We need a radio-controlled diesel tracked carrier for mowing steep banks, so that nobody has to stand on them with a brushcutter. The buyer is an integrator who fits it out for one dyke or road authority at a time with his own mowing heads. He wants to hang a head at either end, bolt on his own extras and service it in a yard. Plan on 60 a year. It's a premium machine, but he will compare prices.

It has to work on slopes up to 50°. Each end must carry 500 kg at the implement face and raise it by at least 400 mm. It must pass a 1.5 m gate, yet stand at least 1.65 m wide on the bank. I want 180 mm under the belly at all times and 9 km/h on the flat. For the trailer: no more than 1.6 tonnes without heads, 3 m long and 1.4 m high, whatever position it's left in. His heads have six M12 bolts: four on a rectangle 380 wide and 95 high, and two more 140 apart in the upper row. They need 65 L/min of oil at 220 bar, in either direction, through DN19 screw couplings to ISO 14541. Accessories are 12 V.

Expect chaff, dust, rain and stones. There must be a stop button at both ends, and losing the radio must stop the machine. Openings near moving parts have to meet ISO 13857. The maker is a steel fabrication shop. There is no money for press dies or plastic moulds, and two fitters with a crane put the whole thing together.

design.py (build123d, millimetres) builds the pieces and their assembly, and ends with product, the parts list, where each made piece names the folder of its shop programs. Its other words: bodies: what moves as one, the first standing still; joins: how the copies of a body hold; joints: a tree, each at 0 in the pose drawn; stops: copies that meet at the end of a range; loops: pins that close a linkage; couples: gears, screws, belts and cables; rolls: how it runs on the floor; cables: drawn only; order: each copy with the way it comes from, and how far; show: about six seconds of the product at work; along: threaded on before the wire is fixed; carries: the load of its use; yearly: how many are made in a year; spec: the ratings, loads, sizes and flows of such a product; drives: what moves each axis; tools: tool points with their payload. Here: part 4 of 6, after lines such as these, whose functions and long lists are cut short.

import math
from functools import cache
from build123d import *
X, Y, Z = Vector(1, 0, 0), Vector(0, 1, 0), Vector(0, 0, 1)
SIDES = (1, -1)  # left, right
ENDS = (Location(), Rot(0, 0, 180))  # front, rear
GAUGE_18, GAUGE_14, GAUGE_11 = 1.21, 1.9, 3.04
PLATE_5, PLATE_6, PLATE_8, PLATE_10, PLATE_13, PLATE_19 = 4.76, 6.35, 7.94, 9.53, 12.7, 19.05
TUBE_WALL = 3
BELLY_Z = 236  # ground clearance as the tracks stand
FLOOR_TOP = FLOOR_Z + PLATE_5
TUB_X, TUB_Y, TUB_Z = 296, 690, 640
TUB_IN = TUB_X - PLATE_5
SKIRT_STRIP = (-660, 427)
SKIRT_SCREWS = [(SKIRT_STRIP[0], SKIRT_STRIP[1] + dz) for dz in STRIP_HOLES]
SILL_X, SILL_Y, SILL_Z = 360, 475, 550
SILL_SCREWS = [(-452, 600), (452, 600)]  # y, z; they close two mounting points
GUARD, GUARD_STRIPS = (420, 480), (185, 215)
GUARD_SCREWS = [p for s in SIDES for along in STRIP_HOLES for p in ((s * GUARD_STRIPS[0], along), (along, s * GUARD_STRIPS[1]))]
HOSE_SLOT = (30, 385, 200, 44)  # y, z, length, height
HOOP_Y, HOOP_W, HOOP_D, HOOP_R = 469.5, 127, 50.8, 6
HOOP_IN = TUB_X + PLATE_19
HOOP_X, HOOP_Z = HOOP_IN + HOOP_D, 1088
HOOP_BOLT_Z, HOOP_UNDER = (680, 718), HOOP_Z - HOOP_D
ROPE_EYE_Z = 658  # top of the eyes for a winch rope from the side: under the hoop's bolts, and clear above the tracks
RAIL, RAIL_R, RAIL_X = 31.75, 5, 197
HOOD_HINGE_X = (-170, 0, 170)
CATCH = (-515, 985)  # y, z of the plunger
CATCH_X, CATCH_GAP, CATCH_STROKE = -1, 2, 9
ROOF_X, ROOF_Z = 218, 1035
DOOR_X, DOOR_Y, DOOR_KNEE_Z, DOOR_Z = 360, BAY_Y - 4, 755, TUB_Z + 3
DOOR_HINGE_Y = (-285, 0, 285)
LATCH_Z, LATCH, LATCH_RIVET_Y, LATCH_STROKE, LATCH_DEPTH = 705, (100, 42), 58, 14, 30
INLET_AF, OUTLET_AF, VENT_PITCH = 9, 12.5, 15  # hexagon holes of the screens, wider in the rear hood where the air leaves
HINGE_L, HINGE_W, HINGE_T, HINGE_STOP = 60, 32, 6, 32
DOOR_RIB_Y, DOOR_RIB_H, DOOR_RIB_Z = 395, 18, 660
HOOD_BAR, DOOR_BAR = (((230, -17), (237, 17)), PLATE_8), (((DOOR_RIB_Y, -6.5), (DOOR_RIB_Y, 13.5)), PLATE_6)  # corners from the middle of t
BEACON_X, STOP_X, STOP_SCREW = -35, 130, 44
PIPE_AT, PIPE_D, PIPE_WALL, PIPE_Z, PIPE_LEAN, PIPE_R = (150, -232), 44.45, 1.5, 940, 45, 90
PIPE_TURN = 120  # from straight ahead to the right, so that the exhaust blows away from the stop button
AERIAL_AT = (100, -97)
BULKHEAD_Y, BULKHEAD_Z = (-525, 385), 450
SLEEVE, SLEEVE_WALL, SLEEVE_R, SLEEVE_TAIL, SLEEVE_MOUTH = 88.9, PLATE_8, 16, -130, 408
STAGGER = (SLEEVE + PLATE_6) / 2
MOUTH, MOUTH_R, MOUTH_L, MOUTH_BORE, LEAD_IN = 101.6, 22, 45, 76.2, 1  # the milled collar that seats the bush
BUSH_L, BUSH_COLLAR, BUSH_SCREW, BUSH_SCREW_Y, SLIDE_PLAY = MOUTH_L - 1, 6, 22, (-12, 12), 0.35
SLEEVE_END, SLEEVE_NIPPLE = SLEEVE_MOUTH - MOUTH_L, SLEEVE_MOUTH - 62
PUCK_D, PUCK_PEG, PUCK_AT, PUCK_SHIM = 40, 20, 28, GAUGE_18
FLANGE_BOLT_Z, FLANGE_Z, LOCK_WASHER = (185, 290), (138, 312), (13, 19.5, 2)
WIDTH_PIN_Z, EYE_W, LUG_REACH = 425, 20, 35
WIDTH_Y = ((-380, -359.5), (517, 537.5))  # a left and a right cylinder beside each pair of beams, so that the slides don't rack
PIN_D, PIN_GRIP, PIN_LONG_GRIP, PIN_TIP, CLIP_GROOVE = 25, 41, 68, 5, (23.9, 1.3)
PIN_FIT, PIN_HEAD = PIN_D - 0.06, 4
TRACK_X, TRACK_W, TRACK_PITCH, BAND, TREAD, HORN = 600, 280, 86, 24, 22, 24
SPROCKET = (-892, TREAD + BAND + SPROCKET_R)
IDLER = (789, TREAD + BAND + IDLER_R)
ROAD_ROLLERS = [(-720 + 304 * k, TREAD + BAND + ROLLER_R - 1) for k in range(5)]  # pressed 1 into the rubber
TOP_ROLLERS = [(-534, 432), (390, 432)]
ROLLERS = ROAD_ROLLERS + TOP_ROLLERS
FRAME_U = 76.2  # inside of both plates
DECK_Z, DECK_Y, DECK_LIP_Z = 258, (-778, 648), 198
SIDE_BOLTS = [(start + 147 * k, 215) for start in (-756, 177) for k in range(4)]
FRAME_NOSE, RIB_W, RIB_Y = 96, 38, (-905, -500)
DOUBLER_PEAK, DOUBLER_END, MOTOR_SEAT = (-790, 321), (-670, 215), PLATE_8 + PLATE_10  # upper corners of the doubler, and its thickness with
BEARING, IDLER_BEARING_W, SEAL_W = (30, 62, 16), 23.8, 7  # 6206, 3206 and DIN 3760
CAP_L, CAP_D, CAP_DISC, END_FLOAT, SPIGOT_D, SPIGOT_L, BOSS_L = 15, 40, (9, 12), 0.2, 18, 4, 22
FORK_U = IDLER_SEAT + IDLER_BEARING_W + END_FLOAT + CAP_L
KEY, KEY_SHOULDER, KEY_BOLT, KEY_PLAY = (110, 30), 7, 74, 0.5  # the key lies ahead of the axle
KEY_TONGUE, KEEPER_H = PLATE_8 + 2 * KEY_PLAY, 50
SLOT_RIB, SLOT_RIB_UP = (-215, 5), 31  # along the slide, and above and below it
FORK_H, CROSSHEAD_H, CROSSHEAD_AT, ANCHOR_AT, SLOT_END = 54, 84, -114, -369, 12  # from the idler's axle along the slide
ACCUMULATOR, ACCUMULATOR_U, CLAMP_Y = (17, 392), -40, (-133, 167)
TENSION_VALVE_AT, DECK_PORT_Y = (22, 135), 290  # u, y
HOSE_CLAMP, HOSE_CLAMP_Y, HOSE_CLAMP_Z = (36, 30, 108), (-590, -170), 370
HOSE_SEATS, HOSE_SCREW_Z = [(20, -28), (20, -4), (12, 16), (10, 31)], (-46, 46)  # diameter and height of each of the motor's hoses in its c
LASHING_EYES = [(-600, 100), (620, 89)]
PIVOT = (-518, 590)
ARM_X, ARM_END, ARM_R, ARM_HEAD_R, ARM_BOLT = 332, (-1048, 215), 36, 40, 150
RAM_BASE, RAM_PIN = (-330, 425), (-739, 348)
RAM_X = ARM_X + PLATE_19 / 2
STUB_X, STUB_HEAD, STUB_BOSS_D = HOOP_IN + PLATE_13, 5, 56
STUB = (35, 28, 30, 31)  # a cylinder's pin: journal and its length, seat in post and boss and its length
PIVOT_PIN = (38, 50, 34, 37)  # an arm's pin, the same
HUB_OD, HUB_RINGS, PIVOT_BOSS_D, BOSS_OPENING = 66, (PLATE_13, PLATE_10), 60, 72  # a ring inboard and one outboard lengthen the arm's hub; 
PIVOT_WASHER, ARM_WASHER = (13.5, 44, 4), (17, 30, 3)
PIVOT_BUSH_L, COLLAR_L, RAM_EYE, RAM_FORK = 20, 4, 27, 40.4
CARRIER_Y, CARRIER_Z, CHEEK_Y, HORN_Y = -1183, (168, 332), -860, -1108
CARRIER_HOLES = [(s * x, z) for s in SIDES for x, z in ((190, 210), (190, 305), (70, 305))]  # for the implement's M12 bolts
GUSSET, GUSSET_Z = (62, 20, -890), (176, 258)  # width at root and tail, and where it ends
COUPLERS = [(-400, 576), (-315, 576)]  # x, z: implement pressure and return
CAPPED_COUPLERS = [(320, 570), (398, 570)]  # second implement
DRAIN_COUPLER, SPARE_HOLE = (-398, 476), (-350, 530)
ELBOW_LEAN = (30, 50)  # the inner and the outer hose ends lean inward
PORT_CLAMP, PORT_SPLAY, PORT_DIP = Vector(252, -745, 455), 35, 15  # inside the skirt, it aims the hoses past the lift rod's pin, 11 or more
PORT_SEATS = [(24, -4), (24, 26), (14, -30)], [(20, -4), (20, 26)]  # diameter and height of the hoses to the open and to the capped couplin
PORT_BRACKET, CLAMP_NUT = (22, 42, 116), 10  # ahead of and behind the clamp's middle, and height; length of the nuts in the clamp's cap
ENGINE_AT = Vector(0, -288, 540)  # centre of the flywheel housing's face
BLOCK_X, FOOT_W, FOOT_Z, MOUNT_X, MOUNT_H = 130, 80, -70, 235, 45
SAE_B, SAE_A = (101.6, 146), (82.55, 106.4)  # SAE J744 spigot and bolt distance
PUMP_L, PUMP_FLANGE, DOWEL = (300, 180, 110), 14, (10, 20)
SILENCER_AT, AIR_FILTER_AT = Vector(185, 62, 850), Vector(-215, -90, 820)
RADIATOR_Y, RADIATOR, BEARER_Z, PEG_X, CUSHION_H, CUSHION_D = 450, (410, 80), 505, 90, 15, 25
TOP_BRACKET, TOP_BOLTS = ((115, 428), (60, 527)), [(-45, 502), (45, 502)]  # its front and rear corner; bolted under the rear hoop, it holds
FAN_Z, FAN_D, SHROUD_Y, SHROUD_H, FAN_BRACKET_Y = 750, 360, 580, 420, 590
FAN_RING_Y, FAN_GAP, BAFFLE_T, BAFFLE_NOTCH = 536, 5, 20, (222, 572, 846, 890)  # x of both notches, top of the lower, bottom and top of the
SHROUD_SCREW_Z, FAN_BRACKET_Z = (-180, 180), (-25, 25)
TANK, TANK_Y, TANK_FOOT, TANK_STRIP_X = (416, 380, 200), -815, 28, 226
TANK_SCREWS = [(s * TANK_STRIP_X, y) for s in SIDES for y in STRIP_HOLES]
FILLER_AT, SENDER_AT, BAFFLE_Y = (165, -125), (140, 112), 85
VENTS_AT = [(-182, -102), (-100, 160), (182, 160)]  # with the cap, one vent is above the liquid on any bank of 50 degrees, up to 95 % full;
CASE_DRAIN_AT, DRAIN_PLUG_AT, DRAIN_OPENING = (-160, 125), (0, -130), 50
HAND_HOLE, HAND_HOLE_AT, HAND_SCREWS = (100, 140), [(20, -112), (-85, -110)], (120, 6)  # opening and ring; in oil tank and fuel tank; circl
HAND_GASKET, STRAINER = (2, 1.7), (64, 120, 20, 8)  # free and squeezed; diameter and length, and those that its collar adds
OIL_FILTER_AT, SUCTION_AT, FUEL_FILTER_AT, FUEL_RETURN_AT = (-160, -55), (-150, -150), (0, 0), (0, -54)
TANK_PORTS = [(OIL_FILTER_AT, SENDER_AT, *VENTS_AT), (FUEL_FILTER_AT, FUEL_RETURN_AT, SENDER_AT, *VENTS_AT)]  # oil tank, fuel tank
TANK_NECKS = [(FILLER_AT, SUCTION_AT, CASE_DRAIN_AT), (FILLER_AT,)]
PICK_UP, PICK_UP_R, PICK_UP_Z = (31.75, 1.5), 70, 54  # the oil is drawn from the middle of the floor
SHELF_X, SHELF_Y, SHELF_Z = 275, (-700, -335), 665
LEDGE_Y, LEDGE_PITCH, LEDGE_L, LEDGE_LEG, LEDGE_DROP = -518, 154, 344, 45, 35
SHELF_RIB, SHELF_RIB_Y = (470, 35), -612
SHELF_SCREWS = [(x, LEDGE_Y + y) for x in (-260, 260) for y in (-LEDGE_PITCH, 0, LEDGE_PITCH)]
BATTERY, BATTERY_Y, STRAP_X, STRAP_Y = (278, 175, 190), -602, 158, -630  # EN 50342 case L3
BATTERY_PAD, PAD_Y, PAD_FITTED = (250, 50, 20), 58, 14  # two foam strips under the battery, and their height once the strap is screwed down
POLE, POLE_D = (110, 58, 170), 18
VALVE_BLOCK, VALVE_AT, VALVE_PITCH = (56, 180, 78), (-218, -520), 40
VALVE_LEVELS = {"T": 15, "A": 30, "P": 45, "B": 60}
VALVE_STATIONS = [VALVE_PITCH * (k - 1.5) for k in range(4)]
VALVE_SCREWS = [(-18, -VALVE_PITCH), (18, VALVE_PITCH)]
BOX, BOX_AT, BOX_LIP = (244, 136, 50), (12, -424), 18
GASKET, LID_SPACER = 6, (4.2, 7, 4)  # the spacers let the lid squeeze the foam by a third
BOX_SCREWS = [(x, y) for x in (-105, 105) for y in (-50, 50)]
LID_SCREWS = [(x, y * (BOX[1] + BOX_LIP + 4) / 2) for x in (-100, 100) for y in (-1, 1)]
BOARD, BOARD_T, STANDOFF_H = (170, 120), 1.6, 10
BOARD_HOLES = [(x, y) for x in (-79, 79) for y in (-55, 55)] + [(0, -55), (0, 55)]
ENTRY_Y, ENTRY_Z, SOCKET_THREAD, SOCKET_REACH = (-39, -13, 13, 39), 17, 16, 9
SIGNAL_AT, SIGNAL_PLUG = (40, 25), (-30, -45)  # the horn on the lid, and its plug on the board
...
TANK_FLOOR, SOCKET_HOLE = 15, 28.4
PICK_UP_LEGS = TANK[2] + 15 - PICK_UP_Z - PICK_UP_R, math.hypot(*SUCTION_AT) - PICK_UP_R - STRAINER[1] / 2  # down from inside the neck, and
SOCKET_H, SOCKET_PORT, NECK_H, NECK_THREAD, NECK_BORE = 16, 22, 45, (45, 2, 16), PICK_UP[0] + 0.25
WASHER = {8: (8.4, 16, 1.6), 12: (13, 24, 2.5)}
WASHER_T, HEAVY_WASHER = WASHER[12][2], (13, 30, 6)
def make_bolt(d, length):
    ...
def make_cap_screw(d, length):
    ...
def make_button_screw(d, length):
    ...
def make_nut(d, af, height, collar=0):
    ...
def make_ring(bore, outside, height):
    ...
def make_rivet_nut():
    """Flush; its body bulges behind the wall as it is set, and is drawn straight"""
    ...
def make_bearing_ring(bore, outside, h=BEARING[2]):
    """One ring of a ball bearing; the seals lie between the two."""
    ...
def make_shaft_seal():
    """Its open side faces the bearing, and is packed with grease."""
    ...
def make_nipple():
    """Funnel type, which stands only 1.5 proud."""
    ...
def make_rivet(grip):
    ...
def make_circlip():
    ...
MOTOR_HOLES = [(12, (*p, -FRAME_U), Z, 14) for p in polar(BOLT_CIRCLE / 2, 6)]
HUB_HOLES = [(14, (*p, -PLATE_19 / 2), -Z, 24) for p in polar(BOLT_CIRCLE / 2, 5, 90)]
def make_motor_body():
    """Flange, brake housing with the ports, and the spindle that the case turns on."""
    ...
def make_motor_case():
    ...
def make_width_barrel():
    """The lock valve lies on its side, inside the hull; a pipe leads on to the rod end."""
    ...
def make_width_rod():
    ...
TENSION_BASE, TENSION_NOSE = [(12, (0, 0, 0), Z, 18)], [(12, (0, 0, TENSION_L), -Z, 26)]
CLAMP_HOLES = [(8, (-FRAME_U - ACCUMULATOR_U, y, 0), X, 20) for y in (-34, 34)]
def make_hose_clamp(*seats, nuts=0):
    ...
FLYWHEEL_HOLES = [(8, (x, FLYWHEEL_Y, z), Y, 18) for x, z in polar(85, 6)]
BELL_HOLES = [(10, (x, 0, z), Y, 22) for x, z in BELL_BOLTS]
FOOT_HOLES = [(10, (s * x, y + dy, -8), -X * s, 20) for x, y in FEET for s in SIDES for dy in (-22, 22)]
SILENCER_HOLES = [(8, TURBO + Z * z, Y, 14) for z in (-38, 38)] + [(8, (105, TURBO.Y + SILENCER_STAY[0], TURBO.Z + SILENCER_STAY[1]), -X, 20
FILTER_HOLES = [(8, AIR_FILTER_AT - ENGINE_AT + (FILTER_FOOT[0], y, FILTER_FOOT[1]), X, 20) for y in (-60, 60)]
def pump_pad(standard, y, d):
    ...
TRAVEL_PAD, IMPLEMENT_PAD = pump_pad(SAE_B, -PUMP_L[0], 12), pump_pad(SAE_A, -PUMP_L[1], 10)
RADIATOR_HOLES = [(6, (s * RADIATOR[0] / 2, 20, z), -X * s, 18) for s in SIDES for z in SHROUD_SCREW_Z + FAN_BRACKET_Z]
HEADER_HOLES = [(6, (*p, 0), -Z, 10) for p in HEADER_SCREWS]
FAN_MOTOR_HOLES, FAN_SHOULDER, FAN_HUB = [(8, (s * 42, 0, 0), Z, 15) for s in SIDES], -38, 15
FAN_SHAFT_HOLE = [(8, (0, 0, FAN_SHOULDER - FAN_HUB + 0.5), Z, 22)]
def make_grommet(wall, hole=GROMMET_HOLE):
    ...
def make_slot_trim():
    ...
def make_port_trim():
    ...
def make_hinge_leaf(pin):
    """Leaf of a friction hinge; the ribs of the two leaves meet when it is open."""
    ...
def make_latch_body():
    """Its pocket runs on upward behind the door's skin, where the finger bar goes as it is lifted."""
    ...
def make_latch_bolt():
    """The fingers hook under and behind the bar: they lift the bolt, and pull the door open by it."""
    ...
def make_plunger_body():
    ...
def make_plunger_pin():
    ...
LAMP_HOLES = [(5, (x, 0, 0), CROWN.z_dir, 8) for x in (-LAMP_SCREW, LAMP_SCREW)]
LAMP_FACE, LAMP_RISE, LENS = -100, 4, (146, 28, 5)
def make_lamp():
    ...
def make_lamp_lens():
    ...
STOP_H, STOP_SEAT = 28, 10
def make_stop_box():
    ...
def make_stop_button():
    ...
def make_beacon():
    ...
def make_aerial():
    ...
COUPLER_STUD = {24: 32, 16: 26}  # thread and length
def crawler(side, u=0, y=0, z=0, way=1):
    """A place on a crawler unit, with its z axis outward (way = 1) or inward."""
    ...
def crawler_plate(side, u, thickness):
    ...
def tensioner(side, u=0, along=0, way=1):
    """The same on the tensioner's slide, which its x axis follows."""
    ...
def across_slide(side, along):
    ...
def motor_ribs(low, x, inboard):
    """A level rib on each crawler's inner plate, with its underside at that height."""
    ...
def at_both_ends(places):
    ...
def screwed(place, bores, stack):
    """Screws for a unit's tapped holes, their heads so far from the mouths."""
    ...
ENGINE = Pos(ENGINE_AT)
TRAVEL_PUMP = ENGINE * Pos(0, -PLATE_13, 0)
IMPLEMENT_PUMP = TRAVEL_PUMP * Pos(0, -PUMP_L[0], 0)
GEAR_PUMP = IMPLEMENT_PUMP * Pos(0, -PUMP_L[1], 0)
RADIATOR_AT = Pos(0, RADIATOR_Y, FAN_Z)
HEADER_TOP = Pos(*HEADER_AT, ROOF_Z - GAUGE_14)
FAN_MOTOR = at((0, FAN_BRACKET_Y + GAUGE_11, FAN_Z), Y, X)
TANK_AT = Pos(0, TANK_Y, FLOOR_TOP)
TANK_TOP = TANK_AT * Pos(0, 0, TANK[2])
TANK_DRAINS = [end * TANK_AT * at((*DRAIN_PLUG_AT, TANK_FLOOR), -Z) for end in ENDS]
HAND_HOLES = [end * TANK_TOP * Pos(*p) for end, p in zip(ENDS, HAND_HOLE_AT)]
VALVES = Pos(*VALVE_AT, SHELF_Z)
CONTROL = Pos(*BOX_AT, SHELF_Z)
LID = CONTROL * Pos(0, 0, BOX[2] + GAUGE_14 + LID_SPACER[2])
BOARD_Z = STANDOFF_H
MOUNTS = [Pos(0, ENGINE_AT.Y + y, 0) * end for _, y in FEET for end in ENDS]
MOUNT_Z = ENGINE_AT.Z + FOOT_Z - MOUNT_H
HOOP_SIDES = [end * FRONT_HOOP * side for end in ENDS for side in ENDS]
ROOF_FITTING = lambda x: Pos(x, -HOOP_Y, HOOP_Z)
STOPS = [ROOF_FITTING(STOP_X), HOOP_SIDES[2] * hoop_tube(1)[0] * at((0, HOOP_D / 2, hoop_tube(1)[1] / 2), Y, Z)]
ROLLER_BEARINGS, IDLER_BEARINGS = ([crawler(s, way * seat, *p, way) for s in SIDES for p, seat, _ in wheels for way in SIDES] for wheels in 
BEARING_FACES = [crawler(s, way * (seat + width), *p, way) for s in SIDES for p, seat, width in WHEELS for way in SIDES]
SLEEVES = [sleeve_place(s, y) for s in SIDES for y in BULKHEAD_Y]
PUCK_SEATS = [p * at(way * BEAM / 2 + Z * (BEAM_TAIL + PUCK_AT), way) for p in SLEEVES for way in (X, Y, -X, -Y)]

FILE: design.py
FLANGE_NUTS = [crawler(s, -FRAME_U, y - s * STAGGER + dy, z) for s in SIDES for y in BULKHEAD_Y for dy in (-STAGGER, STAGGER) for z in FLANGE_BOLT_Z]
WIDTH_RAMS = [at((0, y, WIDTH_PIN_Z), slide_way(s), Y * s) for s, cylinders in zip(SIDES, zip(*WIDTH_Y)) for y in cylinders]
ROD_EYES = [(ram * Pos(0, 0, WIDTH_LENGTH)).position for ram in WIDTH_RAMS]
LIFT_RAMS = at_both_ends([at((s * RAM_X, *RAM_BASE), RAM_WAY, X) for s in SIDES])
TENSIONERS = [across_slide(s, ANCHOR_AT) for s in SIDES]
LUG_GAP = EYE_W / 2 + 0.5
BASE_PIN_Y = [right + LUG_GAP + PLATE_13 for _, right in WIDTH_Y]
CLEVIS_PINS = [at(p + Y * (LUG_GAP + PLATE_10), Y) for p in ROD_EYES] + at_both_ends([at((s * (RAM_X + RAM_FORK / 2), *RAM_PIN), X * s) for s in SIDES])
BASE_PINS = [at((0, y, WIDTH_PIN_Z), Y) for y in BASE_PIN_Y]
STUBS, PIVOTS = (at_both_ends([at((s * x, *p), X * s) for s in SIDES]) for x, p in ((STUB_X, RAM_BASE), (HOOP_IN, PIVOT)))
ARM_SIDES = [at_both_ends([at((s * x, *PIVOT), X * (s * way)) for s in SIDES]) for x, way in ((ARM_X, -1), (ARM_X + PLATE_19, 1))]  # inboard and outboard face of each arm, at its pivot
STUB_WASHERS, PIVOT_WASHERS = (at_both_ends([at((s * x, *p), -X * s) for s in SIDES]) for x, p in ((TUB_IN, RAM_BASE), (TUB_X - PLATE_19, PIVOT)))
HOOP_WASHERS = [side * at((HOOP_X, 0, z), X) for side in HOOP_SIDES for z in HOOP_BOLT_Z] + [Pos(*p, HOOP_Z) for p in TOP_BOLTS]
axle_washers = lambda s: [crawler(s, u, *p, way) for u, way, points in ((-FRAME_U - PLATE_8, -1, ROLLERS[1:]), (FRAME_U + PLATE_5, 1, TOP_ROLLERS)) for p in points]  # the first roller's bolt sits on the doubler
KEY_U = FORK_U + PLATE_10
KEY_FACES = lambda along, way: [tensioner(s, way * (KEY_U + KEY_T + KEY_TONGUE), along, way) for s in SIDES]
HINGES = [(end * a, end * b) for hinges in (HOOD_HINGES, DOOR_HINGES) for end in ENDS for a, b in hinges]
LATCH_AT = at((DOOR_X - GAUGE_14, 0, LATCH_Z), X, Y)
PLUNGER = at((CATCH_X + PLATE_13, *CATCH), X)
FIXED_SCREWS = [s for a, _ in HINGES for s in leaf_screws(a)]
HOOD_SCREWS, ROOF_SCREWS = FIXED_SCREWS[:len(FIXED_SCREWS) // 2], FIXED_SCREWS[len(FIXED_SCREWS) // 2:]
FITTING_HOLES = [p * Pos(x, 0, 0) for p in (*STOPS, ROOF_FITTING(BEACON_X)) for x in (-STOP_SCREW, STOP_SCREW)]
on_shelf = lambda points: [Pos(*p, SHELF_Z) for p in points]
STRAP_HOLES, UNIT_HOLES = on_shelf([(s * STRAP_X, STRAP_Y) for s in SIDES]), on_shelf(UNIT_SCREWS)
BOX_HOLES, LIP_HOLES = [CONTROL * Pos(*p) for p in BOX_SCREWS], [CONTROL * Pos(*p, BOX[2] + GAUGE_14) for p in LID_SCREWS]
TRAY_AT = Pos(0, BATTERY_Y, SHELF_Z + GAUGE_14)
BATTERY_AT = TRAY_AT * Pos(0, 0, PAD_FITTED)
PUMP_WASHERS = screwed(TRAVEL_PUMP, pump_pad(SAE_B, 0, 12) + TRAVEL_PAD, PUMP_FLANGE)
on_horn = lambda points: at_both_ends([at((x, HORN_Y - PLATE_6, z), -Y, X) for x, z in points])
inboard = lambda y, z: [at((s * PLATE_X, y, z), Z, -X * s) for s in SIDES]  # on the back of each inner plate
hose_end = lambda d, x, z: at((x, HORN_Y - PLATE_6 + COUPLER_STUD[d], z), Y, (-Z).rotate(Axis.Y, math.copysign(ELBOW_LEAN[abs(x) > ARM_X], x)))
port_clamp = lambda s: at(flip(CLAMP_BACK, s), flip(CLAMP_UP, s), -flip(CLAMP_OUT, s))
lifted = lambda places, h: [p * Pos(0, 0, h) for p in places]
underneath = lambda places, depth: [p * at((0, 0, -depth), -Z) for p in places]
riveted = lambda points, normal, out=0: [at(p + normal * out, normal) for p in points]

PLACES = {
    # Hull
    "Tub": [Location()],
    "Belly guard": [Pos(0, 0, BELLY_Z)],
    "Guard screw": [at((*p, BELLY_Z), -Z) for p in GUARD_SCREWS],
    "Nut strip": at_both_ends([Pos(0, GUARD_STRIPS[1], FLOOR_TOP), at((GUARD_STRIPS[0], 0, FLOOR_TOP), Z, Y), *[at((s * TANK_STRIP_X, TANK_Y, FLOOR_TOP), Z, Y) for s in SIDES],
                               *[at((s * TUB_IN, *SKIRT_STRIP), -X * s, Z) for s in SIDES]]),
    "Port bracket": at_both_ends([at(Z * PORT_CLAMP.Z, Y, X * s) for s in SIDES]),
    "Slot trim": [at((s * (TUB_X - PLATE_5 / 2), *HOSE_SLOT[:2]), X * s, Y) for s in SIDES],
    "Bulkhead": [across(y + PLATE_6 / 2) for y in BULKHEAD_Y],
    "Sleeve": SLEEVES,
    "Sleeve collar": lifted(SLEEVES, SLEEVE_MOUTH),
    "Base lug": [across(y) for (left, _), pin in zip(WIDTH_Y, BASE_PIN_Y) for y in (left - LUG_GAP, pin)],
    "Post": at_both_ends([upright(s, TUB_X, PLATE_19) for s in SIDES]),
    "Pin boss": lifted(STUBS, -PLATE_13),
    "Pivot boss": lifted(PIVOT_WASHERS, -PLATE_19),
    "Sill": list(ENDS),
    "Sill screw": (sill_screws := at_both_ends([at((SILL_X, *p), X) for p in SILL_SCREWS])),
    "Sill nut": underneath(sill_screws, GAUGE_11),
    "Engine bracket": lifted(MOUNTS, MOUNT_Z),
    "Shelf ledge": [Pos(0, LEDGE_Y, SHELF_Z - GAUGE_11) * side for side in ENDS],
    "Ledge nut": underneath(on_shelf(SHELF_SCREWS), GAUGE_11 + PLATE_5),
    "Radiator bearer": [Pos(0, RADIATOR_Y, BEARER_Z) * Rot(0, 0, 90)],
    # Cage
    "Hoop leg": [side * hoop_tube(0)[0] for side in HOOP_SIDES],
    "Hoop slant": [HOOP_SIDES[k] * hoop_tube(1)[0] for k in (0, 1, 3)],
    "Hoop stop slant": [HOOP_SIDES[2] * hoop_tube(1)[0]],
    "Hoop corner": [side * hoop_tube(2)[0] for side in HOOP_SIDES],
    "Front hoop top": [HOOP_SIDES[0] * hoop_tube(3)[0]],
    "Rear hoop top": [HOOP_SIDES[2] * hoop_tube(3)[0]],
    "Ferrule": lifted(HOOP_WASHERS, -HOOP_D),
    "Rope eye": [side * at((HOOP_X, 0, ROPE_EYE_Z), -Z, Y) for side in HOOP_SIDES],
    "Roof rail": at_both_ends([at((RAIL_X, 0, ROOF_Z - GAUGE_14 - RAIL / 2), -Y, X)]),
    "Catch plate": [upright(1, CATCH_X, PLATE_13)],
    "Rear catch plate": [ENDS[1] * upright(1, CATCH_X, PLATE_13)],
    "Radiator bracket": [Pos(0, 0, HOOP_UNDER - PLATE_13)],
    "Hoop washer": HOOP_WASHERS,
    "Hoop bolt": lifted(HOOP_WASHERS, WASHER_T),
    "Stop box": STOPS,
    "Stop button": lifted(STOPS, STOP_H),
    "Beacon": [ROOF_FITTING(BEACON_X)],
    "Hoop grommet": underneath([*STOPS, ROOF_FITTING(BEACON_X)], HOOP_D),
    "Fitting screw": lifted(FITTING_HOLES, STOP_SEAT),
    "Rivet nut": FITTING_HOLES + lifted(ROOF_SCREWS, -HINGE_T - GAUGE_14) + lifted(HOOD_SCREWS, -HINGE_T - GAUGE_11),
    # Covers
    "Skirt": list(ENDS),
    "Skirt screw": at_both_ends([at((s * (TUB_X + GAUGE_11), *p), X * s) for s in SIDES for p in SKIRT_SCREWS]),
    "Port trim": at_both_ends([at(flip(SKIRT.offset(GAUGE_11 / 2).origin, s), flip(SKIRT.z_dir, s) * s, flip(SKIRT.x_dir, s)) for s in SIDES]),
    "Three-hose clamp": at_both_ends([port_clamp(-1)]),
    "Two-hose clamp": at_both_ends([port_clamp(1)]),
    "Port clamp bolt": at_both_ends([port_clamp(s) * at((-PLATE_5, 0, z), -X) for s in SIDES for z in HOSE_SCREW_Z]),
    "Hood nose": list(ENDS),
    "Front hood crown": [ENDS[0]],
    "Rear hood crown": [ENDS[1]],
    "Hood side A": list(ENDS),
    "Hood side B": list(ENDS),

    "Hood tongue": at_both_ends([upright(1, CATCH_X - CATCH_GAP - PLATE_6, PLATE_6)]),
    "Hood hinge bar": at_both_ends([HOOD_BAR_AT]),
    "Front centre screen": [ENDS[0]],
    "Front side screen A": [ENDS[0]],
    "Front side screen B": [ENDS[0]],
    "Rear centre screen": [ENDS[1]],
    "Rear side screen A": [ENDS[1]],
    "Rear side screen B": [ENDS[1]],
    "Hood rivet": at_both_ends(riveted(CENTRE_RIVETS[0], NOSE.z_dir, GAUGE_14) + riveted(CENTRE_RIVETS[1], CROWN.z_dir, GAUGE_14)
                               + [r for s in SIDES for r in riveted([flip(p, s) for p in SIDE_RIVETS], flip(FLANK.z_dir, s), GAUGE_14)]),
    "Plunger body": at_both_ends([PLUNGER]),
    "Plunger pin": at_both_ends([PLUNGER]),
    "Light bar": [Pos(p) for p in LAMP_FEET],
    "Light lens": [Pos(p) * at((0, LAMP_FACE + LENS[2], LAMP_RISE), -Y, X) for p in LAMP_FEET],
    "Lamp screw": [s for p in LAMP_FEET for s in screwed(Pos(p), LAMP_HOLES, GAUGE_14)],
    "Door": list(ENDS),
    "Door hinge bar": at_both_ends([DOOR_BAR_AT]),
    "Door rib": at_both_ends([across(y) for y in (-DOOR_RIB_Y, DOOR_RIB_Y + PLATE_5)]),
    "Door screen": list(ENDS),
    "Door rivet": at_both_ends(riveted(DOOR_RIVETS[0], DOOR_SLOPE.z_dir) + riveted(DOOR_RIVETS[1], X)),
    "Latch body": at_both_ends([LATCH_AT]),
    "Latch bolt": at_both_ends([LATCH_AT]),
    "Latch rivet": at_both_ends(riveted(LATCH_RIVETS, X)),
    "Roof": [Pos(0, 0, ROOF_Z - GAUGE_14)],
    "Aerial": [Pos(*AERIAL_AT, ROOF_Z)],
    "Aerial nut": underneath([Pos(*AERIAL_AT, ROOF_Z)], GAUGE_14),
    "Fixed leaf": [a for a, _ in HINGES],
    "Swinging leaf": [b for _, b in HINGES],
    "Fixed leaf screw": FIXED_SCREWS,
    "Swinging leaf screw": [s for _, b in HINGES for s in leaf_screws(b)],
    # Width slides
    "Beam": lifted(SLEEVES, BEAM_TAIL),
    "Beam flange": [Pos(0, y - s * STAGGER, 0) * upright(s, PLATE_X - PLATE_13, PLATE_13) for s in SIDES for y in BULKHEAD_Y],
    "Flange washer": underneath(FLANGE_NUTS, PLATE_8 + PLATE_13),
    "Flange bolt": underneath(FLANGE_NUTS, PLATE_8 + PLATE_13 + LOCK_WASHER[2]),
    "Flange nut": FLANGE_NUTS,
    "Slide bush": lifted(SLEEVES, SLEEVE_MOUTH),
    "Bush screw": [p * at((s * MOUTH / 2, y, SLEEVE_MOUTH - BUSH_SCREW), X * s) for p in SLEEVES for s in SIDES for y in BUSH_SCREW_Y],
    "Wear puck": lifted(PUCK_SEATS, PUCK_SHIM),
    "Puck shim": PUCK_SEATS,
    "Width barrel": WIDTH_RAMS,
    "Width rod": WIDTH_RAMS,
    "Rod lug": [at(p + Y * (s * dy), -Y * s, X * s) for p in ROD_EYES for s in [math.copysign(1, p.X)] for dy in (-LUG_GAP, LUG_GAP + PLATE_10)],
    "Clevis pin": CLEVIS_PINS,
    "Base pin": BASE_PINS,
    "Circlip": lifted(CLEVIS_PINS, -PIN_GRIP - 1.25) + lifted(BASE_PINS, -PIN_LONG_GRIP - 1.25),
    "Grease nipple": lifted(CLEVIS_PINS, PIN_HEAD) + lifted(STUBS, STUB[1] + STUB_HEAD) + lifted(PIVOTS, PIVOT_PIN[1] + STUB_HEAD) + [p * at((SLEEVE / 2, 0, SLEEVE_NIPPLE), X) for p in SLEEVES],
    # Crawler units
    "Inner plate": [crawler_plate(s, -FRAME_U - PLATE_8, PLATE_8) for s in SIDES],
    "Motor doubler": [crawler_plate(s, -FRAME_U - MOTOR_SEAT, PLATE_10) for s in SIDES],
    "Upper motor rib": motor_ribs(DECK_Z - PLATE_8, PLATE_X + PLATE_8, -1),
    "Lower motor rib": motor_ribs(SPROCKET[1] - FRAME_NOSE, PLATE_X, 1),  # on the back of the plate, clear of the first roller
    "Slot rib": [at((s * PLATE_X, *on_slide(0, up - s * PLATE_8 / 2)), X.cross(TENSION_WAY) * s, TENSION_WAY) for s in SIDES for up in (-SLOT_RIB_UP, SLOT_RIB_UP)],
    "Lashing eye": [at((s * PLATE_X, y, z + PLATE_13 * (s < 0)), Z * s, Y) for s in SIDES for y, z in LASHING_EYES],
    "Left deck": [Pos(TRACK_X, 0, 0)],
    "Right deck": [Pos(-TRACK_X, 0, 0)],
    "Weld nut": [crawler(s, FRAME_U - PLATE_5, *p, -1) for s in SIDES for p in SIDE_BOLTS],
    "Tension anchor": [at((s * TRACK_X, *on_slide(ANCHOR_AT - PLATE_19 * (s < 0))), -TENSION_WAY * s, X * s) for s in SIDES],
    "Left side plate": [Pos(TRACK_X + FRAME_U, 0, 0)],
    "Right side plate": [Pos(-TRACK_X - FRAME_U, 0, 0)],
    "Side plate bolt": [crawler(s, FRAME_U + PLATE_5, *p) for s in SIDES for p in SIDE_BOLTS],
    "Motor body": [at((s * TRACK_X, *SPROCKET), X * s, Y) for s in SIDES],
    "Motor case": [crawler(s, 0, *SPROCKET) for s in SIDES],
    "Motor bolt": [b for s in SIDES for b in screwed(crawler(s, 0, *SPROCKET), MOTOR_HOLES, MOTOR_SEAT)],
    "Sprocket": [crawler(s, -PLATE_19 / 2, *SPROCKET) for s in SIDES],
    "Sprocket screw": [b for s in SIDES for b in screwed(crawler(s, 0, *SPROCKET), HUB_HOLES, PLATE_19)],
    "Roller": [crawler(s, 0, *p) for s in SIDES for p in ROLLERS],
    "Roller axle": [crawler(s, 0, *p) for s in SIDES for p in ROLLERS],
    "Idler": [crawler(s, 0, *IDLER) for s in SIDES],
    "Idler axle": [crawler(s, 0, *IDLER) for s in SIDES],
    "Inner ring": ROLLER_BEARINGS,
    "Outer ring": ROLLER_BEARINGS,
    "Idler inner ring": IDLER_BEARINGS,
    "Idler outer ring": IDLER_BEARINGS,
    "Shaft seal": lifted(BEARING_FACES, 1),
    "Dirt cap": lifted(BEARING_FACES, END_FLOAT),
    "Axle washer": [p for s in SIDES for p in axle_washers(s)],
    "Axle bolt": [p for s in SIDES for p in (crawler(s, -FRAME_U - MOTOR_SEAT, *ROLLERS[0], -1), *lifted(axle_washers(s), HEAVY_WASHER[2]))],
    "Axle boss": [crawler(s, FRAME_U + PLATE_5, *p) for s in SIDES for p in ROAD_ROLLERS],
    "Boss bolt": [crawler(s, FRAME_U + PLATE_5 + BOSS_L, *p) for s in SIDES for p in ROAD_ROLLERS],
    "Fork arm": [tensioner(s, way * FORK_U, 0, way) for s in SIDES for way in SIDES],
    "Crosshead": [across_slide(s, CROSSHEAD_AT) for s in SIDES],
    "Slide key": [tensioner(s, way * KEY_U, -KEY_BOLT / 2, way) for s in SIDES for way in SIDES],
    "Idler washer": KEY_FACES(0, 1),
    "Idler bolt": [p for pair in zip(lifted(KEY_FACES(0, 1), WASHER_T), lifted(KEY_FACES(0, -1), PLATE_6)) for p in pair],
    "Key washer": KEY_FACES(-KEY_BOLT, 1),
    "Key bolt": lifted(KEY_FACES(-KEY_BOLT, 1), WASHER[8][2]),
    "Keeper": KEY_FACES(-KEY_BOLT / 2, -1),
    "Keeper bolt": lifted(KEY_FACES(-KEY_BOLT, -1), PLATE_6),
    "Tension barrel": TENSIONERS,
    "Tension rod": TENSIONERS,
    "Anchor bolt": [b for p in TENSIONERS for b in screwed(p, TENSION_BASE, PLATE_19)],
    "Crosshead bolt": [b for p in TENSIONERS for b in screwed(p, TENSION_NOSE, PLATE_19)],
    "Accumulator": [at((s * (TRACK_X + ACCUMULATOR_U), *ACCUMULATOR), -Y) for s in SIDES],
    "Pipe clamp": (clamps := [at((s * (TRACK_X + ACCUMULATOR_U), y, ACCUMULATOR[1]), Y, X * s) for s in SIDES for y in CLAMP_Y]),
    "Clamp bolt": [b for p in clamps for b in screwed(p, CLAMP_HOLES, PLATE_8)],
    "Tension valve": (valves := [Pos(s * (TRACK_X + TENSION_VALVE_AT[0]), TENSION_VALVE_AT[1], DECK_Z) for s in SIDES]),
    "Tension valve screw": (valve_screws := [p * Pos(0, y, 30) for p in valves for y in (-45, 45)]),
    "Deck nut": underneath(valve_screws, 30 + PLATE_5),
    "Hose clamp": (hose_clamps := [p for pair in zip(*[inboard(y, HOSE_CLAMP_Z) for y in HOSE_CLAMP_Y]) for p in pair]),
    "Hose guard": inboard(sum(HOSE_CLAMP_Y) / 2, HOSE_CLAMP_Z),
    "Hose guard bolt": [p * at((HOSE_CLAMP[0] + GAUGE_11, 0, z), X) for p in hose_clamps for z in HOSE_SCREW_Z],
    "Track": [at((s * TRACK_X, 0, 0), X, Y) for s in SIDES],
    # Lifts
    "Lift arm": at_both_ends([upright(s, ARM_X, PLATE_19) for s in SIDES]),
    "Inner hub ring": ARM_SIDES[0],
    "Outer hub ring": ARM_SIDES[1],
    "Pivot bush": [side * at((0, 0, t), -Z) for sides in zip(*ARM_SIDES) for side, t in zip(sides, HUB_RINGS)],
    "Rod bearing": at_both_ends([at((s * RAM_X, *RAM_PIN), X * s) for s in SIDES]),
    "Stub pin": STUBS,
    "Pivot pin": PIVOTS,
    "Stub washer": STUB_WASHERS,
    "Pivot washer": PIVOT_WASHERS,
    "Stub bolt": lifted(STUB_WASHERS, WASHER_T) + lifted(PIVOT_WASHERS, PIVOT_WASHER[2]),
    "Carrier face": list(ENDS),
    "Implement nut": at_both_ends([at((x, CARRIER_Y + PLATE_8, z), Y) for x, z in CARRIER_HOLES]),
    "Carrier lid": at_both_ends([Pos(0, CARRIER_Y + PLATE_8, z) for z in (CARRIER_Z[0] + 4, CARRIER_Z[1] - 4 - PLATE_5)]),
    "Horn plate": at_both_ends([across(HORN_Y)]),
    "Cheek gusset": at_both_ends([at((s * (ARM_X - PLATE_8), HORN_Y, z + PLATE_8 * (s > 0)), -Z * s, -X * s) for s in SIDES for z in GUSSET_Z]),
    "Arm washer": (arm_bolts := at_both_ends([at((s * (ARM_X + PLATE_19), *p), X * s) for s in SIDES for p in ARM_BOLTS])),
    "Arm bolt": lifted(arm_bolts, ARM_WASHER[2]),
    "Arm nut": underneath(arm_bolts, PLATE_19 + PLATE_8),
    "Lift barrel": LIFT_RAMS,
    "Lift rod": LIFT_RAMS,
    "Oil coupling": on_horn(COUPLERS),
    "Drain coupling": on_horn([DRAIN_COUPLER]),
    "Coupling nipple": on_horn(CAPPED_COUPLERS),
    "Dust cap": on_horn(CAPPED_COUPLERS),
    "Coupling nut": underneath(on_horn(COUPLERS + CAPPED_COUPLERS), PLATE_6),
    "Drain coupling nut": underneath(on_horn([DRAIN_COUPLER]), PLATE_6),
    "Hose elbow": at_both_ends([hose_end(24, *p) for p in COUPLERS + CAPPED_COUPLERS]),
    "Drain elbow": at_both_ends([hose_end(16, *DRAIN_COUPLER)]),
    # Engine, pumps and cooling
    "Engine": [ENGINE],
    "Flywheel foot": lifted(MOUNTS[:2], ENGINE_AT.Z),
    "Engine foot": lifted(MOUNTS[2:], ENGINE_AT.Z),
    "Foot bolt": screwed(ENGINE, FOOT_HOLES, PLATE_13),
    "Engine mount": (mounts := [p * Pos(MOUNT_X, 0, MOUNT_Z) for p in MOUNTS]),
    "Mount bolt": underneath(mounts, PLATE_10) + lifted(mounts, MOUNT_H + PLATE_13),
    "Flywheel coupling": [ENGINE],
    "Coupling screw": screwed(ENGINE, FLYWHEEL_HOLES, 12),
    "Pump plate": [ENGINE * across(0)],
    "Dowel": [ENGINE * at((x, -PLATE_13, z), Y) for x, z in DOWELS],
    "Bell bolt": screwed(ENGINE, BELL_HOLES, PLATE_13),
    "Travel pump": [TRAVEL_PUMP],
    "Implement pump": [IMPLEMENT_PUMP],
    "Gear pump": [GEAR_PUMP],
    "Pump washer": PUMP_WASHERS,
    "Pump bolt": lifted(PUMP_WASHERS, WASHER_T),
    "Gear pump screw": screwed(IMPLEMENT_PUMP, IMPLEMENT_PAD, PUMP_FLANGE),
    "Silencer": [Pos(SILENCER_AT)],
    "Silencer bolt": screwed(ENGINE, SILENCER_HOLES[:2], 8) + screwed(ENGINE, SILENCER_HOLES[2:], 4),
    "Tail pipe": [Pos(*PIPE_AT, PIPE_Z) * Rot(0, 0, -PIPE_TURN)],
    "Band clamp": [Pos(*PIPE_AT, PIPE_Z)],
    "Air filter": [Pos(AIR_FILTER_AT)],
    "Filter bolt": screwed(ENGINE, FILTER_HOLES, 5),
    "Radiator": [RADIATOR_AT],
    "Radiator cushion": [at((x, RADIATOR_Y, z), way) for z, way in ((BEARER_Z, Z), (HOOP_UNDER - PLATE_13, -Z)) for x in (-PEG_X, PEG_X)],
    "Header tank": [HEADER_TOP],
    "Header screw": screwed(HEADER_TOP, HEADER_HOLES, GAUGE_14),
    "Shroud": [Pos(0, SHROUD_Y, FAN_Z)],
    "Fan ring": [Pos(0, 0, FAN_Z) * across(FAN_RING_Y)],
    "Air baffle": [Pos(0, RADIATOR_Y - (RADIATOR[1] - BAFFLE_T) / 2, 0) * side * across(BAFFLE_T / 2) for side in ENDS],
    "Fan bracket": [at((0, FAN_BRACKET_Y, FAN_Z), Y, X)],
    "Shroud screw": [b for hole in RADIATOR_HOLES for b in screwed(RADIATOR_AT, [hole], GAUGE_14 + GAUGE_11 * (hole[1][2] in FAN_BRACKET_Z))],
    "Fan motor": [FAN_MOTOR],
    "Fan shaft": [FAN_MOTOR],
    "Fan motor bolt": screwed(FAN_MOTOR, FAN_MOTOR_HOLES, GAUGE_11),
    "Fan": [FAN_MOTOR * Pos(0, 0, FAN_SHOULDER)],
    "Fan hub": [FAN_MOTOR * Pos(0, 0, FAN_SHOULDER)],
    "Fan washer": screwed(FAN_MOTOR, FAN_SHAFT_HOLE, 0.5),
    "Fan screw": screwed(FAN_MOTOR, FAN_SHAFT_HOLE, 0.5 + 2),
    # Tanks: oil in front, fuel at the rear
    "Tank tray": at_both_ends([TANK_AT * Rot(0, 0, 90)]),
    "Tank cover": [TANK_AT],
    "Fuel tank cover": [ENDS[1] * TANK_AT],
    "Tank baffle": at_both_ends([TANK_AT * across(BAFFLE_Y)]),
    "Pick-up pipe": [TANK_AT * at((*SUCTION_AT, PICK_UP_Z + PICK_UP_R + PICK_UP_LEGS[0]), Z, -Vector(SUCTION_AT))],
    "Strainer": [strainer_at := TANK_AT * at((0, 0, PICK_UP_Z), Vector(SUCTION_AT), Z)],
    "Strainer clip": [strainer_at * Pos(0, 0, (STRAINER[1] + STRAINER[2]) / 2)],
    "Swirl pot": [ENDS[1] * TANK_AT * Pos(*FUEL_FILTER_AT, TANK_FLOOR + GAUGE_14)],
    "Tank socket": [end * TANK_TOP * Pos(*p) for end, ports in zip(ENDS, TANK_PORTS) for p in ports] + TANK_DRAINS,
    "Filler neck": [end * TANK_TOP * Pos(*p) for end, necks in zip(ENDS, TANK_NECKS) for p in necks],
    "Hand hole ring": HAND_HOLES,
    "Hand hole gasket": lifted(HAND_HOLES, PLATE_10),
    "Hand hole lid": (hand_lids := lifted(HAND_HOLES, PLATE_10 + HAND_GASKET[1])),
    "Hand hole screw": [lid * Pos(*p, GAUGE_11) for lid in hand_lids for p in polar(HAND_SCREWS[0] / 2, HAND_SCREWS[1])],
    "Drain plug": lifted(TANK_DRAINS, SOCKET_H),
    "Filler cap": at_both_ends([TANK_TOP * Pos(*FILLER_AT, NECK_H)]),
    "Tank vent": at_both_ends([TANK_TOP * Pos(*p, SOCKET_H) for p in VENTS_AT]),
    "Oil filter": [TANK_TOP * Pos(*OIL_FILTER_AT, SOCKET_H)],
    "Fuel filter": [ENDS[1] * TANK_TOP * Pos(*FUEL_FILTER_AT, SOCKET_H)],
    "Suction elbow": [TANK_TOP * Pos(*SUCTION_AT, NECK_H)],
    "Drain head": [TANK_TOP * Pos(*CASE_DRAIN_AT, NECK_H)],
    "Return fitting": [ENDS[1] * TANK_TOP * Pos(*FUEL_RETURN_AT, SOCKET_H)],
    "Level sender": at_both_ends([TANK_TOP * Pos(*SENDER_AT, SOCKET_H)]),
    "Tank screw": at_both_ends([TANK_AT * Pos(*p, PLATE_10 + GAUGE_14) for p in TANK_SCREWS]),
    # Shelf
    "Shelf": [Pos(0, 0, SHELF_Z)],
    "Shelf rib": [Pos(0, 0, SHELF_Z - GAUGE_11) * across(SHELF_RIB_Y)],
    "Shelf screw": on_shelf(SHELF_SCREWS),
    "Battery tray": [TRAY_AT],
    "Battery pad": [TRAY_AT * Pos(0, s * PAD_Y, 0) for s in SIDES],
    "Battery": [BATTERY_AT],
    "Fused terminal": [BATTERY_AT * Pos(*POLE)],
    "Earth terminal": [BATTERY_AT * at((-POLE[0], *POLE[1:]), Z, Y)],
    "Battery strap": [Pos(0, STRAP_Y, SHELF_Z + GAUGE_14)],
    "Strap screw": lifted(STRAP_HOLES, 2 * GAUGE_14),
    "Strap nut": underneath(STRAP_HOLES, GAUGE_11),
    "Valve block": [VALVES],
    "Valve block screw": underneath([VALVES * Pos(*p) for p in VALVE_SCREWS], GAUGE_11),
    "Cartridge valve": [VALVES * Pos(0, y, VALVE_BLOCK[2]) for y in VALVE_STATIONS],
    "Gallery plug": [VALVES * at((0, -VALVE_BLOCK[1] / 2, VALVE_LEVELS[level]), -Y) for level in "PT"],
    "Receiver": [Pos(*RECEIVER_AT, SHELF_Z)],
    "Isolator": [Pos(*ISOLATOR_AT, SHELF_Z)],
    "Relay box": [Pos(*RELAYS_AT, SHELF_Z)],
    "Unit screw": lifted(UNIT_HOLES, 4),
    "Unit nut": underneath(UNIT_HOLES, GAUGE_11),
    "Control box": [CONTROL],
    "Box end": [CONTROL * side * upright(1, BOX[0] / 2 - PLATE_5, PLATE_5) for side in ENDS],
    "Box stud": underneath(BOX_HOLES, -GAUGE_14),
    "Box nut": underneath(BOX_HOLES, GAUGE_11),
    "Standoff": [CONTROL * Pos(*p) for p in BOARD_HOLES],
    "Controller board": [CONTROL * Pos(0, 0, BOARD_Z)],
    "Board screw": [CONTROL * Pos(*p, BOARD_Z + BOARD_T) for p in BOARD_HOLES],
    "Box socket": (sockets := [CONTROL * at((s * BOX[0] / 2, y, ENTRY_Z), X * s) for s in SIDES for y in ENTRY_Y])[1:],
    "Supply socket": sockets[:1],
    "Hose grommet": [at((s * TUB_X, *p), X * s) for s in SIDES for p in RAM_PORTS] + [Pos(s * TRACK_X, DECK_PORT_Y, DECK_Z) for s in SIDES],
    "Lead grommet": [at((s * TUB_X, *p), X * s) for s in SIDES for p in FLOAT_PORTS],
    "Box gasket": [CONTROL * Pos(0, 0, BOX[2] + GAUGE_14)],
    "Box lid": [LID],
    "Signal horn": [LID * Pos(*SIGNAL_AT, GAUGE_14)],
    "Horn nut": underneath([LID * Pos(*SIGNAL_AT, GAUGE_14)], GAUGE_14),
    "Lid spacer": LIP_HOLES,
    "Lid screw": lifted(LIP_HOLES, LID_SPACER[2] + GAUGE_14),
    "Lid nut": underneath(LIP_HOLES, GAUGE_14),
}

if __name__ == "__main__":
    assembly = Compound(children=[
        *[place * make_tub() for place in PLACES["Tub"]],  # Tub
        *[place * make_belly_guard() for place in PLACES["Belly guard"]],  # Belly guard
        *[place * make_button_screw(8, 20) for place in PLACES["Guard screw"]],  # Guard screw
        *[place * make_nut_strip() for place in PLACES["Nut strip"]],  # Nut strip
        *[place * make_port_bracket() for place in PLACES["Port bracket"]],  # Port bracket
        *[place * make_slot_trim() for place in PLACES["Slot trim"]],  # Slot trim
        *[place * make_bulkhead() for place in PLACES["Bulkhead"]],  # Bulkhead
        *[place * make_sleeve() for place in PLACES["Sleeve"]],  # Sleeve
        *[place * make_sleeve_collar() for place in PLACES["Sleeve collar"]],  # Sleeve collar
        *[place * make_base_lug() for place in PLACES["Base lug"]],  # Base lug
        *[place * make_post() for place in PLACES["Post"]],  # Post
        *[place * make_boss(STUB_BOSS_D, STUB[2], PLATE_13) for place in PLACES["Pin boss"]],  # Pin boss
        *[place * make_boss(PIVOT_BOSS_D, PIVOT_PIN[2], PLATE_19) for place in PLACES["Pivot boss"]],  # Pivot boss
        *[place * make_sill() for place in PLACES["Sill"]],  # Sill
        *[place * make_bolt(8, 12) for place in PLACES["Sill screw"]],  # Sill screw
        *[place * make_nut(8, 14, 6.5) for place in PLACES["Sill nut"]],  # Sill nut
        *[place * make_engine_bracket() for place in PLACES["Engine bracket"]],  # Engine bracket
        *[place * make_shelf_ledge() for place in PLACES["Shelf ledge"]],  # Shelf ledge
        *[place * make_nut(8, 14, 6.5) for place in PLACES["Ledge nut"]],  # Ledge nut
        *[place * make_radiator_bearer() for place in PLACES["Radiator bearer"]],  # Radiator bearer
        *[place * make_hoop_leg() for place in PLACES["Hoop leg"]],  # Hoop leg
        *[place * make_hoop_slant() for place in PLACES["Hoop slant"]],  # Hoop slant
        *[place * make_hoop_slant(True) for place in PLACES["Hoop stop slant"]],  # Hoop stop slant
        *[place * make_hoop_corner() for place in PLACES["Hoop corner"]],  # Hoop corner
        *[place * make_hoop_top() for place in PLACES["Front hoop top"]],  # Front hoop top
        *[place * make_hoop_top(False) for place in PLACES["Rear hoop top"]],  # Rear hoop top
        *[place * make_ferrule() for place in PLACES["Ferrule"]],  # Ferrule
        *[place * make_lashing_eye() for place in PLACES["Rope eye"]],  # Rope eye
        *[place * make_roof_rail() for place in PLACES["Roof rail"]],  # Roof rail
        *[place * make_catch_plate(HOOP_UNDER) for place in PLACES["Catch plate"]],  # Catch plate
        *[place * make_catch_plate(HOOP_UNDER - PLATE_13) for place in PLACES["Rear catch plate"]],  # Rear catch plate
        *[place * make_radiator_bracket() for place in PLACES["Radiator bracket"]],  # Radiator bracket
        *[place * make_ring(*WASHER[12]) for place in PLACES["Hoop washer"]],  # Hoop washer
        *[place * make_bolt(12, 70) for place in PLACES["Hoop bolt"]],  # Hoop bolt
        *[place * make_stop_box() for place in PLACES["Stop box"]],  # Stop box
        *[place * make_stop_button() for place in PLACES["Stop button"]],  # Stop button
        *[place * make_beacon() for place in PLACES["Beacon"]],  # Beacon
        *[place * make_grommet(TUBE_WALL) for place in PLACES["Hoop grommet"]],  # Hoop grommet
        *[place * make_cap_screw(5, 20) for place in PLACES["Fitting screw"]],  # Fitting screw
        *[place * make_rivet_nut() for place in PLACES["Rivet nut"]],  # Rivet nut
        *[place * make_skirt() for place in PLACES["Skirt"]],  # Skirt
        *[place * make_button_screw(8, 16) for place in PLACES["Skirt screw"]],  # Skirt screw
        *[place * make_port_trim() for place in PLACES["Port trim"]],  # Port trim
        *[place * make_hose_clamp(*PORT_SEATS[0], nuts=CLAMP_NUT) for place in PLACES["Three-hose clamp"]],  # Three-hose clamp

        *[place * make_hose_clamp(*PORT_SEATS[1], nuts=CLAMP_NUT) for place in PLACES["Two-hose clamp"]],  # Two-hose clamp
        *[place * make_bolt(6, 40) for place in PLACES["Port clamp bolt"]],  # Port clamp bolt
        *[place * make_hood_nose() for place in PLACES["Hood nose"]],  # Hood nose
        *[place * make_hood_crown() for place in PLACES["Front hood crown"]],  # Front hood crown
        *[place * make_hood_crown(False) for place in PLACES["Rear hood crown"]],  # Rear hood crown
        *[place * make_hood_side() for place in PLACES["Hood side A"]],  # Hood side A
        *[place * make_hood_side(-1) for place in PLACES["Hood side B"]],  # Hood side B
        *[place * make_hood_tongue() for place in PLACES["Hood tongue"]],  # Hood tongue
        *[place * make_hinge_bar(HOOD_BAR, HOOD_HINGE_X) for place in PLACES["Hood hinge bar"]],  # Hood hinge bar
        *[place * make_centre_screen() for place in PLACES["Front centre screen"]],  # Front centre screen
        *[place * make_side_screen() for place in PLACES["Front side screen A"]],  # Front side screen A
        *[place * make_side_screen(-1) for place in PLACES["Front side screen B"]],  # Front side screen B
        *[place * make_centre_screen(OUTLET_AF) for place in PLACES["Rear centre screen"]],  # Rear centre screen
        *[place * make_side_screen(1, OUTLET_AF) for place in PLACES["Rear side screen A"]],  # Rear side screen A
        *[place * make_side_screen(-1, OUTLET_AF) for place in PLACES["Rear side screen B"]],  # Rear side screen B
        *[place * make_rivet(GAUGE_14 + GAUGE_18) for place in PLACES["Hood rivet"]],  # Hood rivet
        *[place * make_plunger_body() for place in PLACES["Plunger body"]],  # Plunger body
        *[place * make_plunger_pin() for place in PLACES["Plunger pin"]],  # Plunger pin
        *[place * make_lamp() for place in PLACES["Light bar"]],  # Light bar
        *[place * make_lamp_lens() for place in PLACES["Light lens"]],  # Light lens
        *[place * make_button_screw(5, 8) for place in PLACES["Lamp screw"]],  # Lamp screw
        *[place * make_door() for place in PLACES["Door"]],  # Door
        *[place * make_hinge_bar(DOOR_BAR, DOOR_HINGE_Y) for place in PLACES["Door hinge bar"]],  # Door hinge bar
        *[place * make_door_rib() for place in PLACES["Door rib"]],  # Door rib
        *[place * make_door_screen() for place in PLACES["Door screen"]],  # Door screen
        *[place * make_rivet(GAUGE_14 + GAUGE_18) for place in PLACES["Door rivet"]],  # Door rivet
        *[place * make_latch_body() for place in PLACES["Latch body"]],  # Latch body
        *[place * make_latch_bolt() for place in PLACES["Latch bolt"]],  # Latch bolt
        *[place * make_rivet(GAUGE_14 + 3) for place in PLACES["Latch rivet"]],  # Latch rivet
        *[place * make_roof() for place in PLACES["Roof"]],  # Roof
        *[place * make_aerial() for place in PLACES["Aerial"]],  # Aerial
        *[place * make_nut(10, 16, 5) for place in PLACES["Aerial nut"]],  # Aerial nut
        *[place * make_hinge_leaf(True) for place in PLACES["Fixed leaf"]],  # Fixed leaf
        *[place * make_hinge_leaf(False) for place in PLACES["Swinging leaf"]],  # Swinging leaf
        *[place * make_button_screw(5, 20) for place in PLACES["Fixed leaf screw"]],  # Fixed leaf screw
        *[place * make_button_screw(5, 14) for place in PLACES["Swinging leaf screw"]],  # Swinging leaf screw
        *[place * make_beam() for place in PLACES["Beam"]],  # Beam
        *[place * make_beam_flange() for place in PLACES["Beam flange"]],  # Beam flange
        *[place * make_ring(*LOCK_WASHER) for place in PLACES["Flange washer"]],  # Flange washer
        *[place * make_cap_screw(12, 35) for place in PLACES["Flange bolt"]],  # Flange bolt
        *[place * make_nut(12, 19, 10) for place in PLACES["Flange nut"]],  # Flange nut
        *[place * make_slide_bush() for place in PLACES["Slide bush"]],  # Slide bush
        *[place * make_cap_screw(10, 16) for place in PLACES["Bush screw"]],  # Bush screw
        *[place * make_wear_puck() for place in PLACES["Wear puck"]],  # Wear puck
        *[place * make_puck_shim() for place in PLACES["Puck shim"]],  # Puck shim
        *[place * make_width_barrel() for place in PLACES["Width barrel"]],  # Width barrel
        *[place * make_width_rod() for place in PLACES["Width rod"]],  # Width rod
        *[place * make_rod_lug() for place in PLACES["Rod lug"]],  # Rod lug
        *[place * make_clevis_pin() for place in PLACES["Clevis pin"]],  # Clevis pin
        *[place * make_clevis_pin(PIN_LONG_GRIP, False) for place in PLACES["Base pin"]],  # Base pin
        *[place * make_circlip() for place in PLACES["Circlip"]],  # Circlip
        *[place * make_nipple() for place in PLACES["Grease nipple"]],  # Grease nipple
        *[place * make_inner_plate() for place in PLACES["Inner plate"]],  # Inner plate
        *[place * make_motor_doubler() for place in PLACES["Motor doubler"]],  # Motor doubler
        *[place * make_motor_rib(DECK_Y[0], False) for place in PLACES["Upper motor rib"]],  # Upper motor rib
        *[place * make_motor_rib(RIB_Y[1], True) for place in PLACES["Lower motor rib"]],  # Lower motor rib
        *[place * make_slot_rib() for place in PLACES["Slot rib"]],  # Slot rib
        *[place * make_lashing_eye() for place in PLACES["Lashing eye"]],  # Lashing eye
        *[place * make_deck() for place in PLACES["Left deck"]],  # Left deck
        *[place * make_deck(-1) for place in PLACES["Right deck"]],  # Right deck
        *[place * make_nut(10, 17, 8) for place in PLACES["Weld nut"]],  # Weld nut
        *[place * make_tension_anchor() for place in PLACES["Tension anchor"]],  # Tension anchor
        *[place * make_side_plate() for place in PLACES["Left side plate"]],  # Left side plate
        *[place * make_side_plate(-1) for place in PLACES["Right side plate"]],  # Right side plate
        *[place * make_bolt(10, 20) for place in PLACES["Side plate bolt"]],  # Side plate bolt
        *[place * make_motor_body() for place in PLACES["Motor body"]],  # Motor body
        *[place * make_motor_case() for place in PLACES["Motor case"]],  # Motor case
        *[place * make_bolt(12, 30) for place in PLACES["Motor bolt"]],  # Motor bolt
        *[place * make_sprocket() for place in PLACES["Sprocket"]],  # Sprocket
        *[place * make_cap_screw(14, 40) for place in PLACES["Sprocket screw"]],  # Sprocket screw
        *[place * make_roller() for place in PLACES["Roller"]],  # Roller
        *[place * make_roller_axle() for place in PLACES["Roller axle"]],  # Roller axle
        *[place * make_idler() for place in PLACES["Idler"]],  # Idler
        *[place * make_idler_axle() for place in PLACES["Idler axle"]],  # Idler axle
        *[place * make_bearing_ring(BEARING[0], 40) for place in PLACES["Inner ring"]],  # Inner ring
        *[place * make_bearing_ring(40.1, BEARING[1]) for place in PLACES["Outer ring"]],  # Outer ring
        *[place * make_bearing_ring(BEARING[0], 40, IDLER_BEARING_W) for place in PLACES["Idler inner ring"]],  # Idler inner ring
        *[place * make_bearing_ring(40.1, BEARING[1], IDLER_BEARING_W) for place in PLACES["Idler outer ring"]],  # Idler outer ring
        *[place * make_shaft_seal() for place in PLACES["Shaft seal"]],  # Shaft seal
        *[place * make_dirt_cap() for place in PLACES["Dirt cap"]],  # Dirt cap
        *[place * make_ring(*HEAVY_WASHER) for place in PLACES["Axle washer"]],  # Axle washer
        *[place * make_bolt(12, 30) for place in PLACES["Axle bolt"]],  # Axle bolt
        *[place * make_axle_boss() for place in PLACES["Axle boss"]],  # Axle boss
        *[place * make_bolt(12, 45) for place in PLACES["Boss bolt"]],  # Boss bolt
        *[place * make_fork_arm() for place in PLACES["Fork arm"]],  # Fork arm
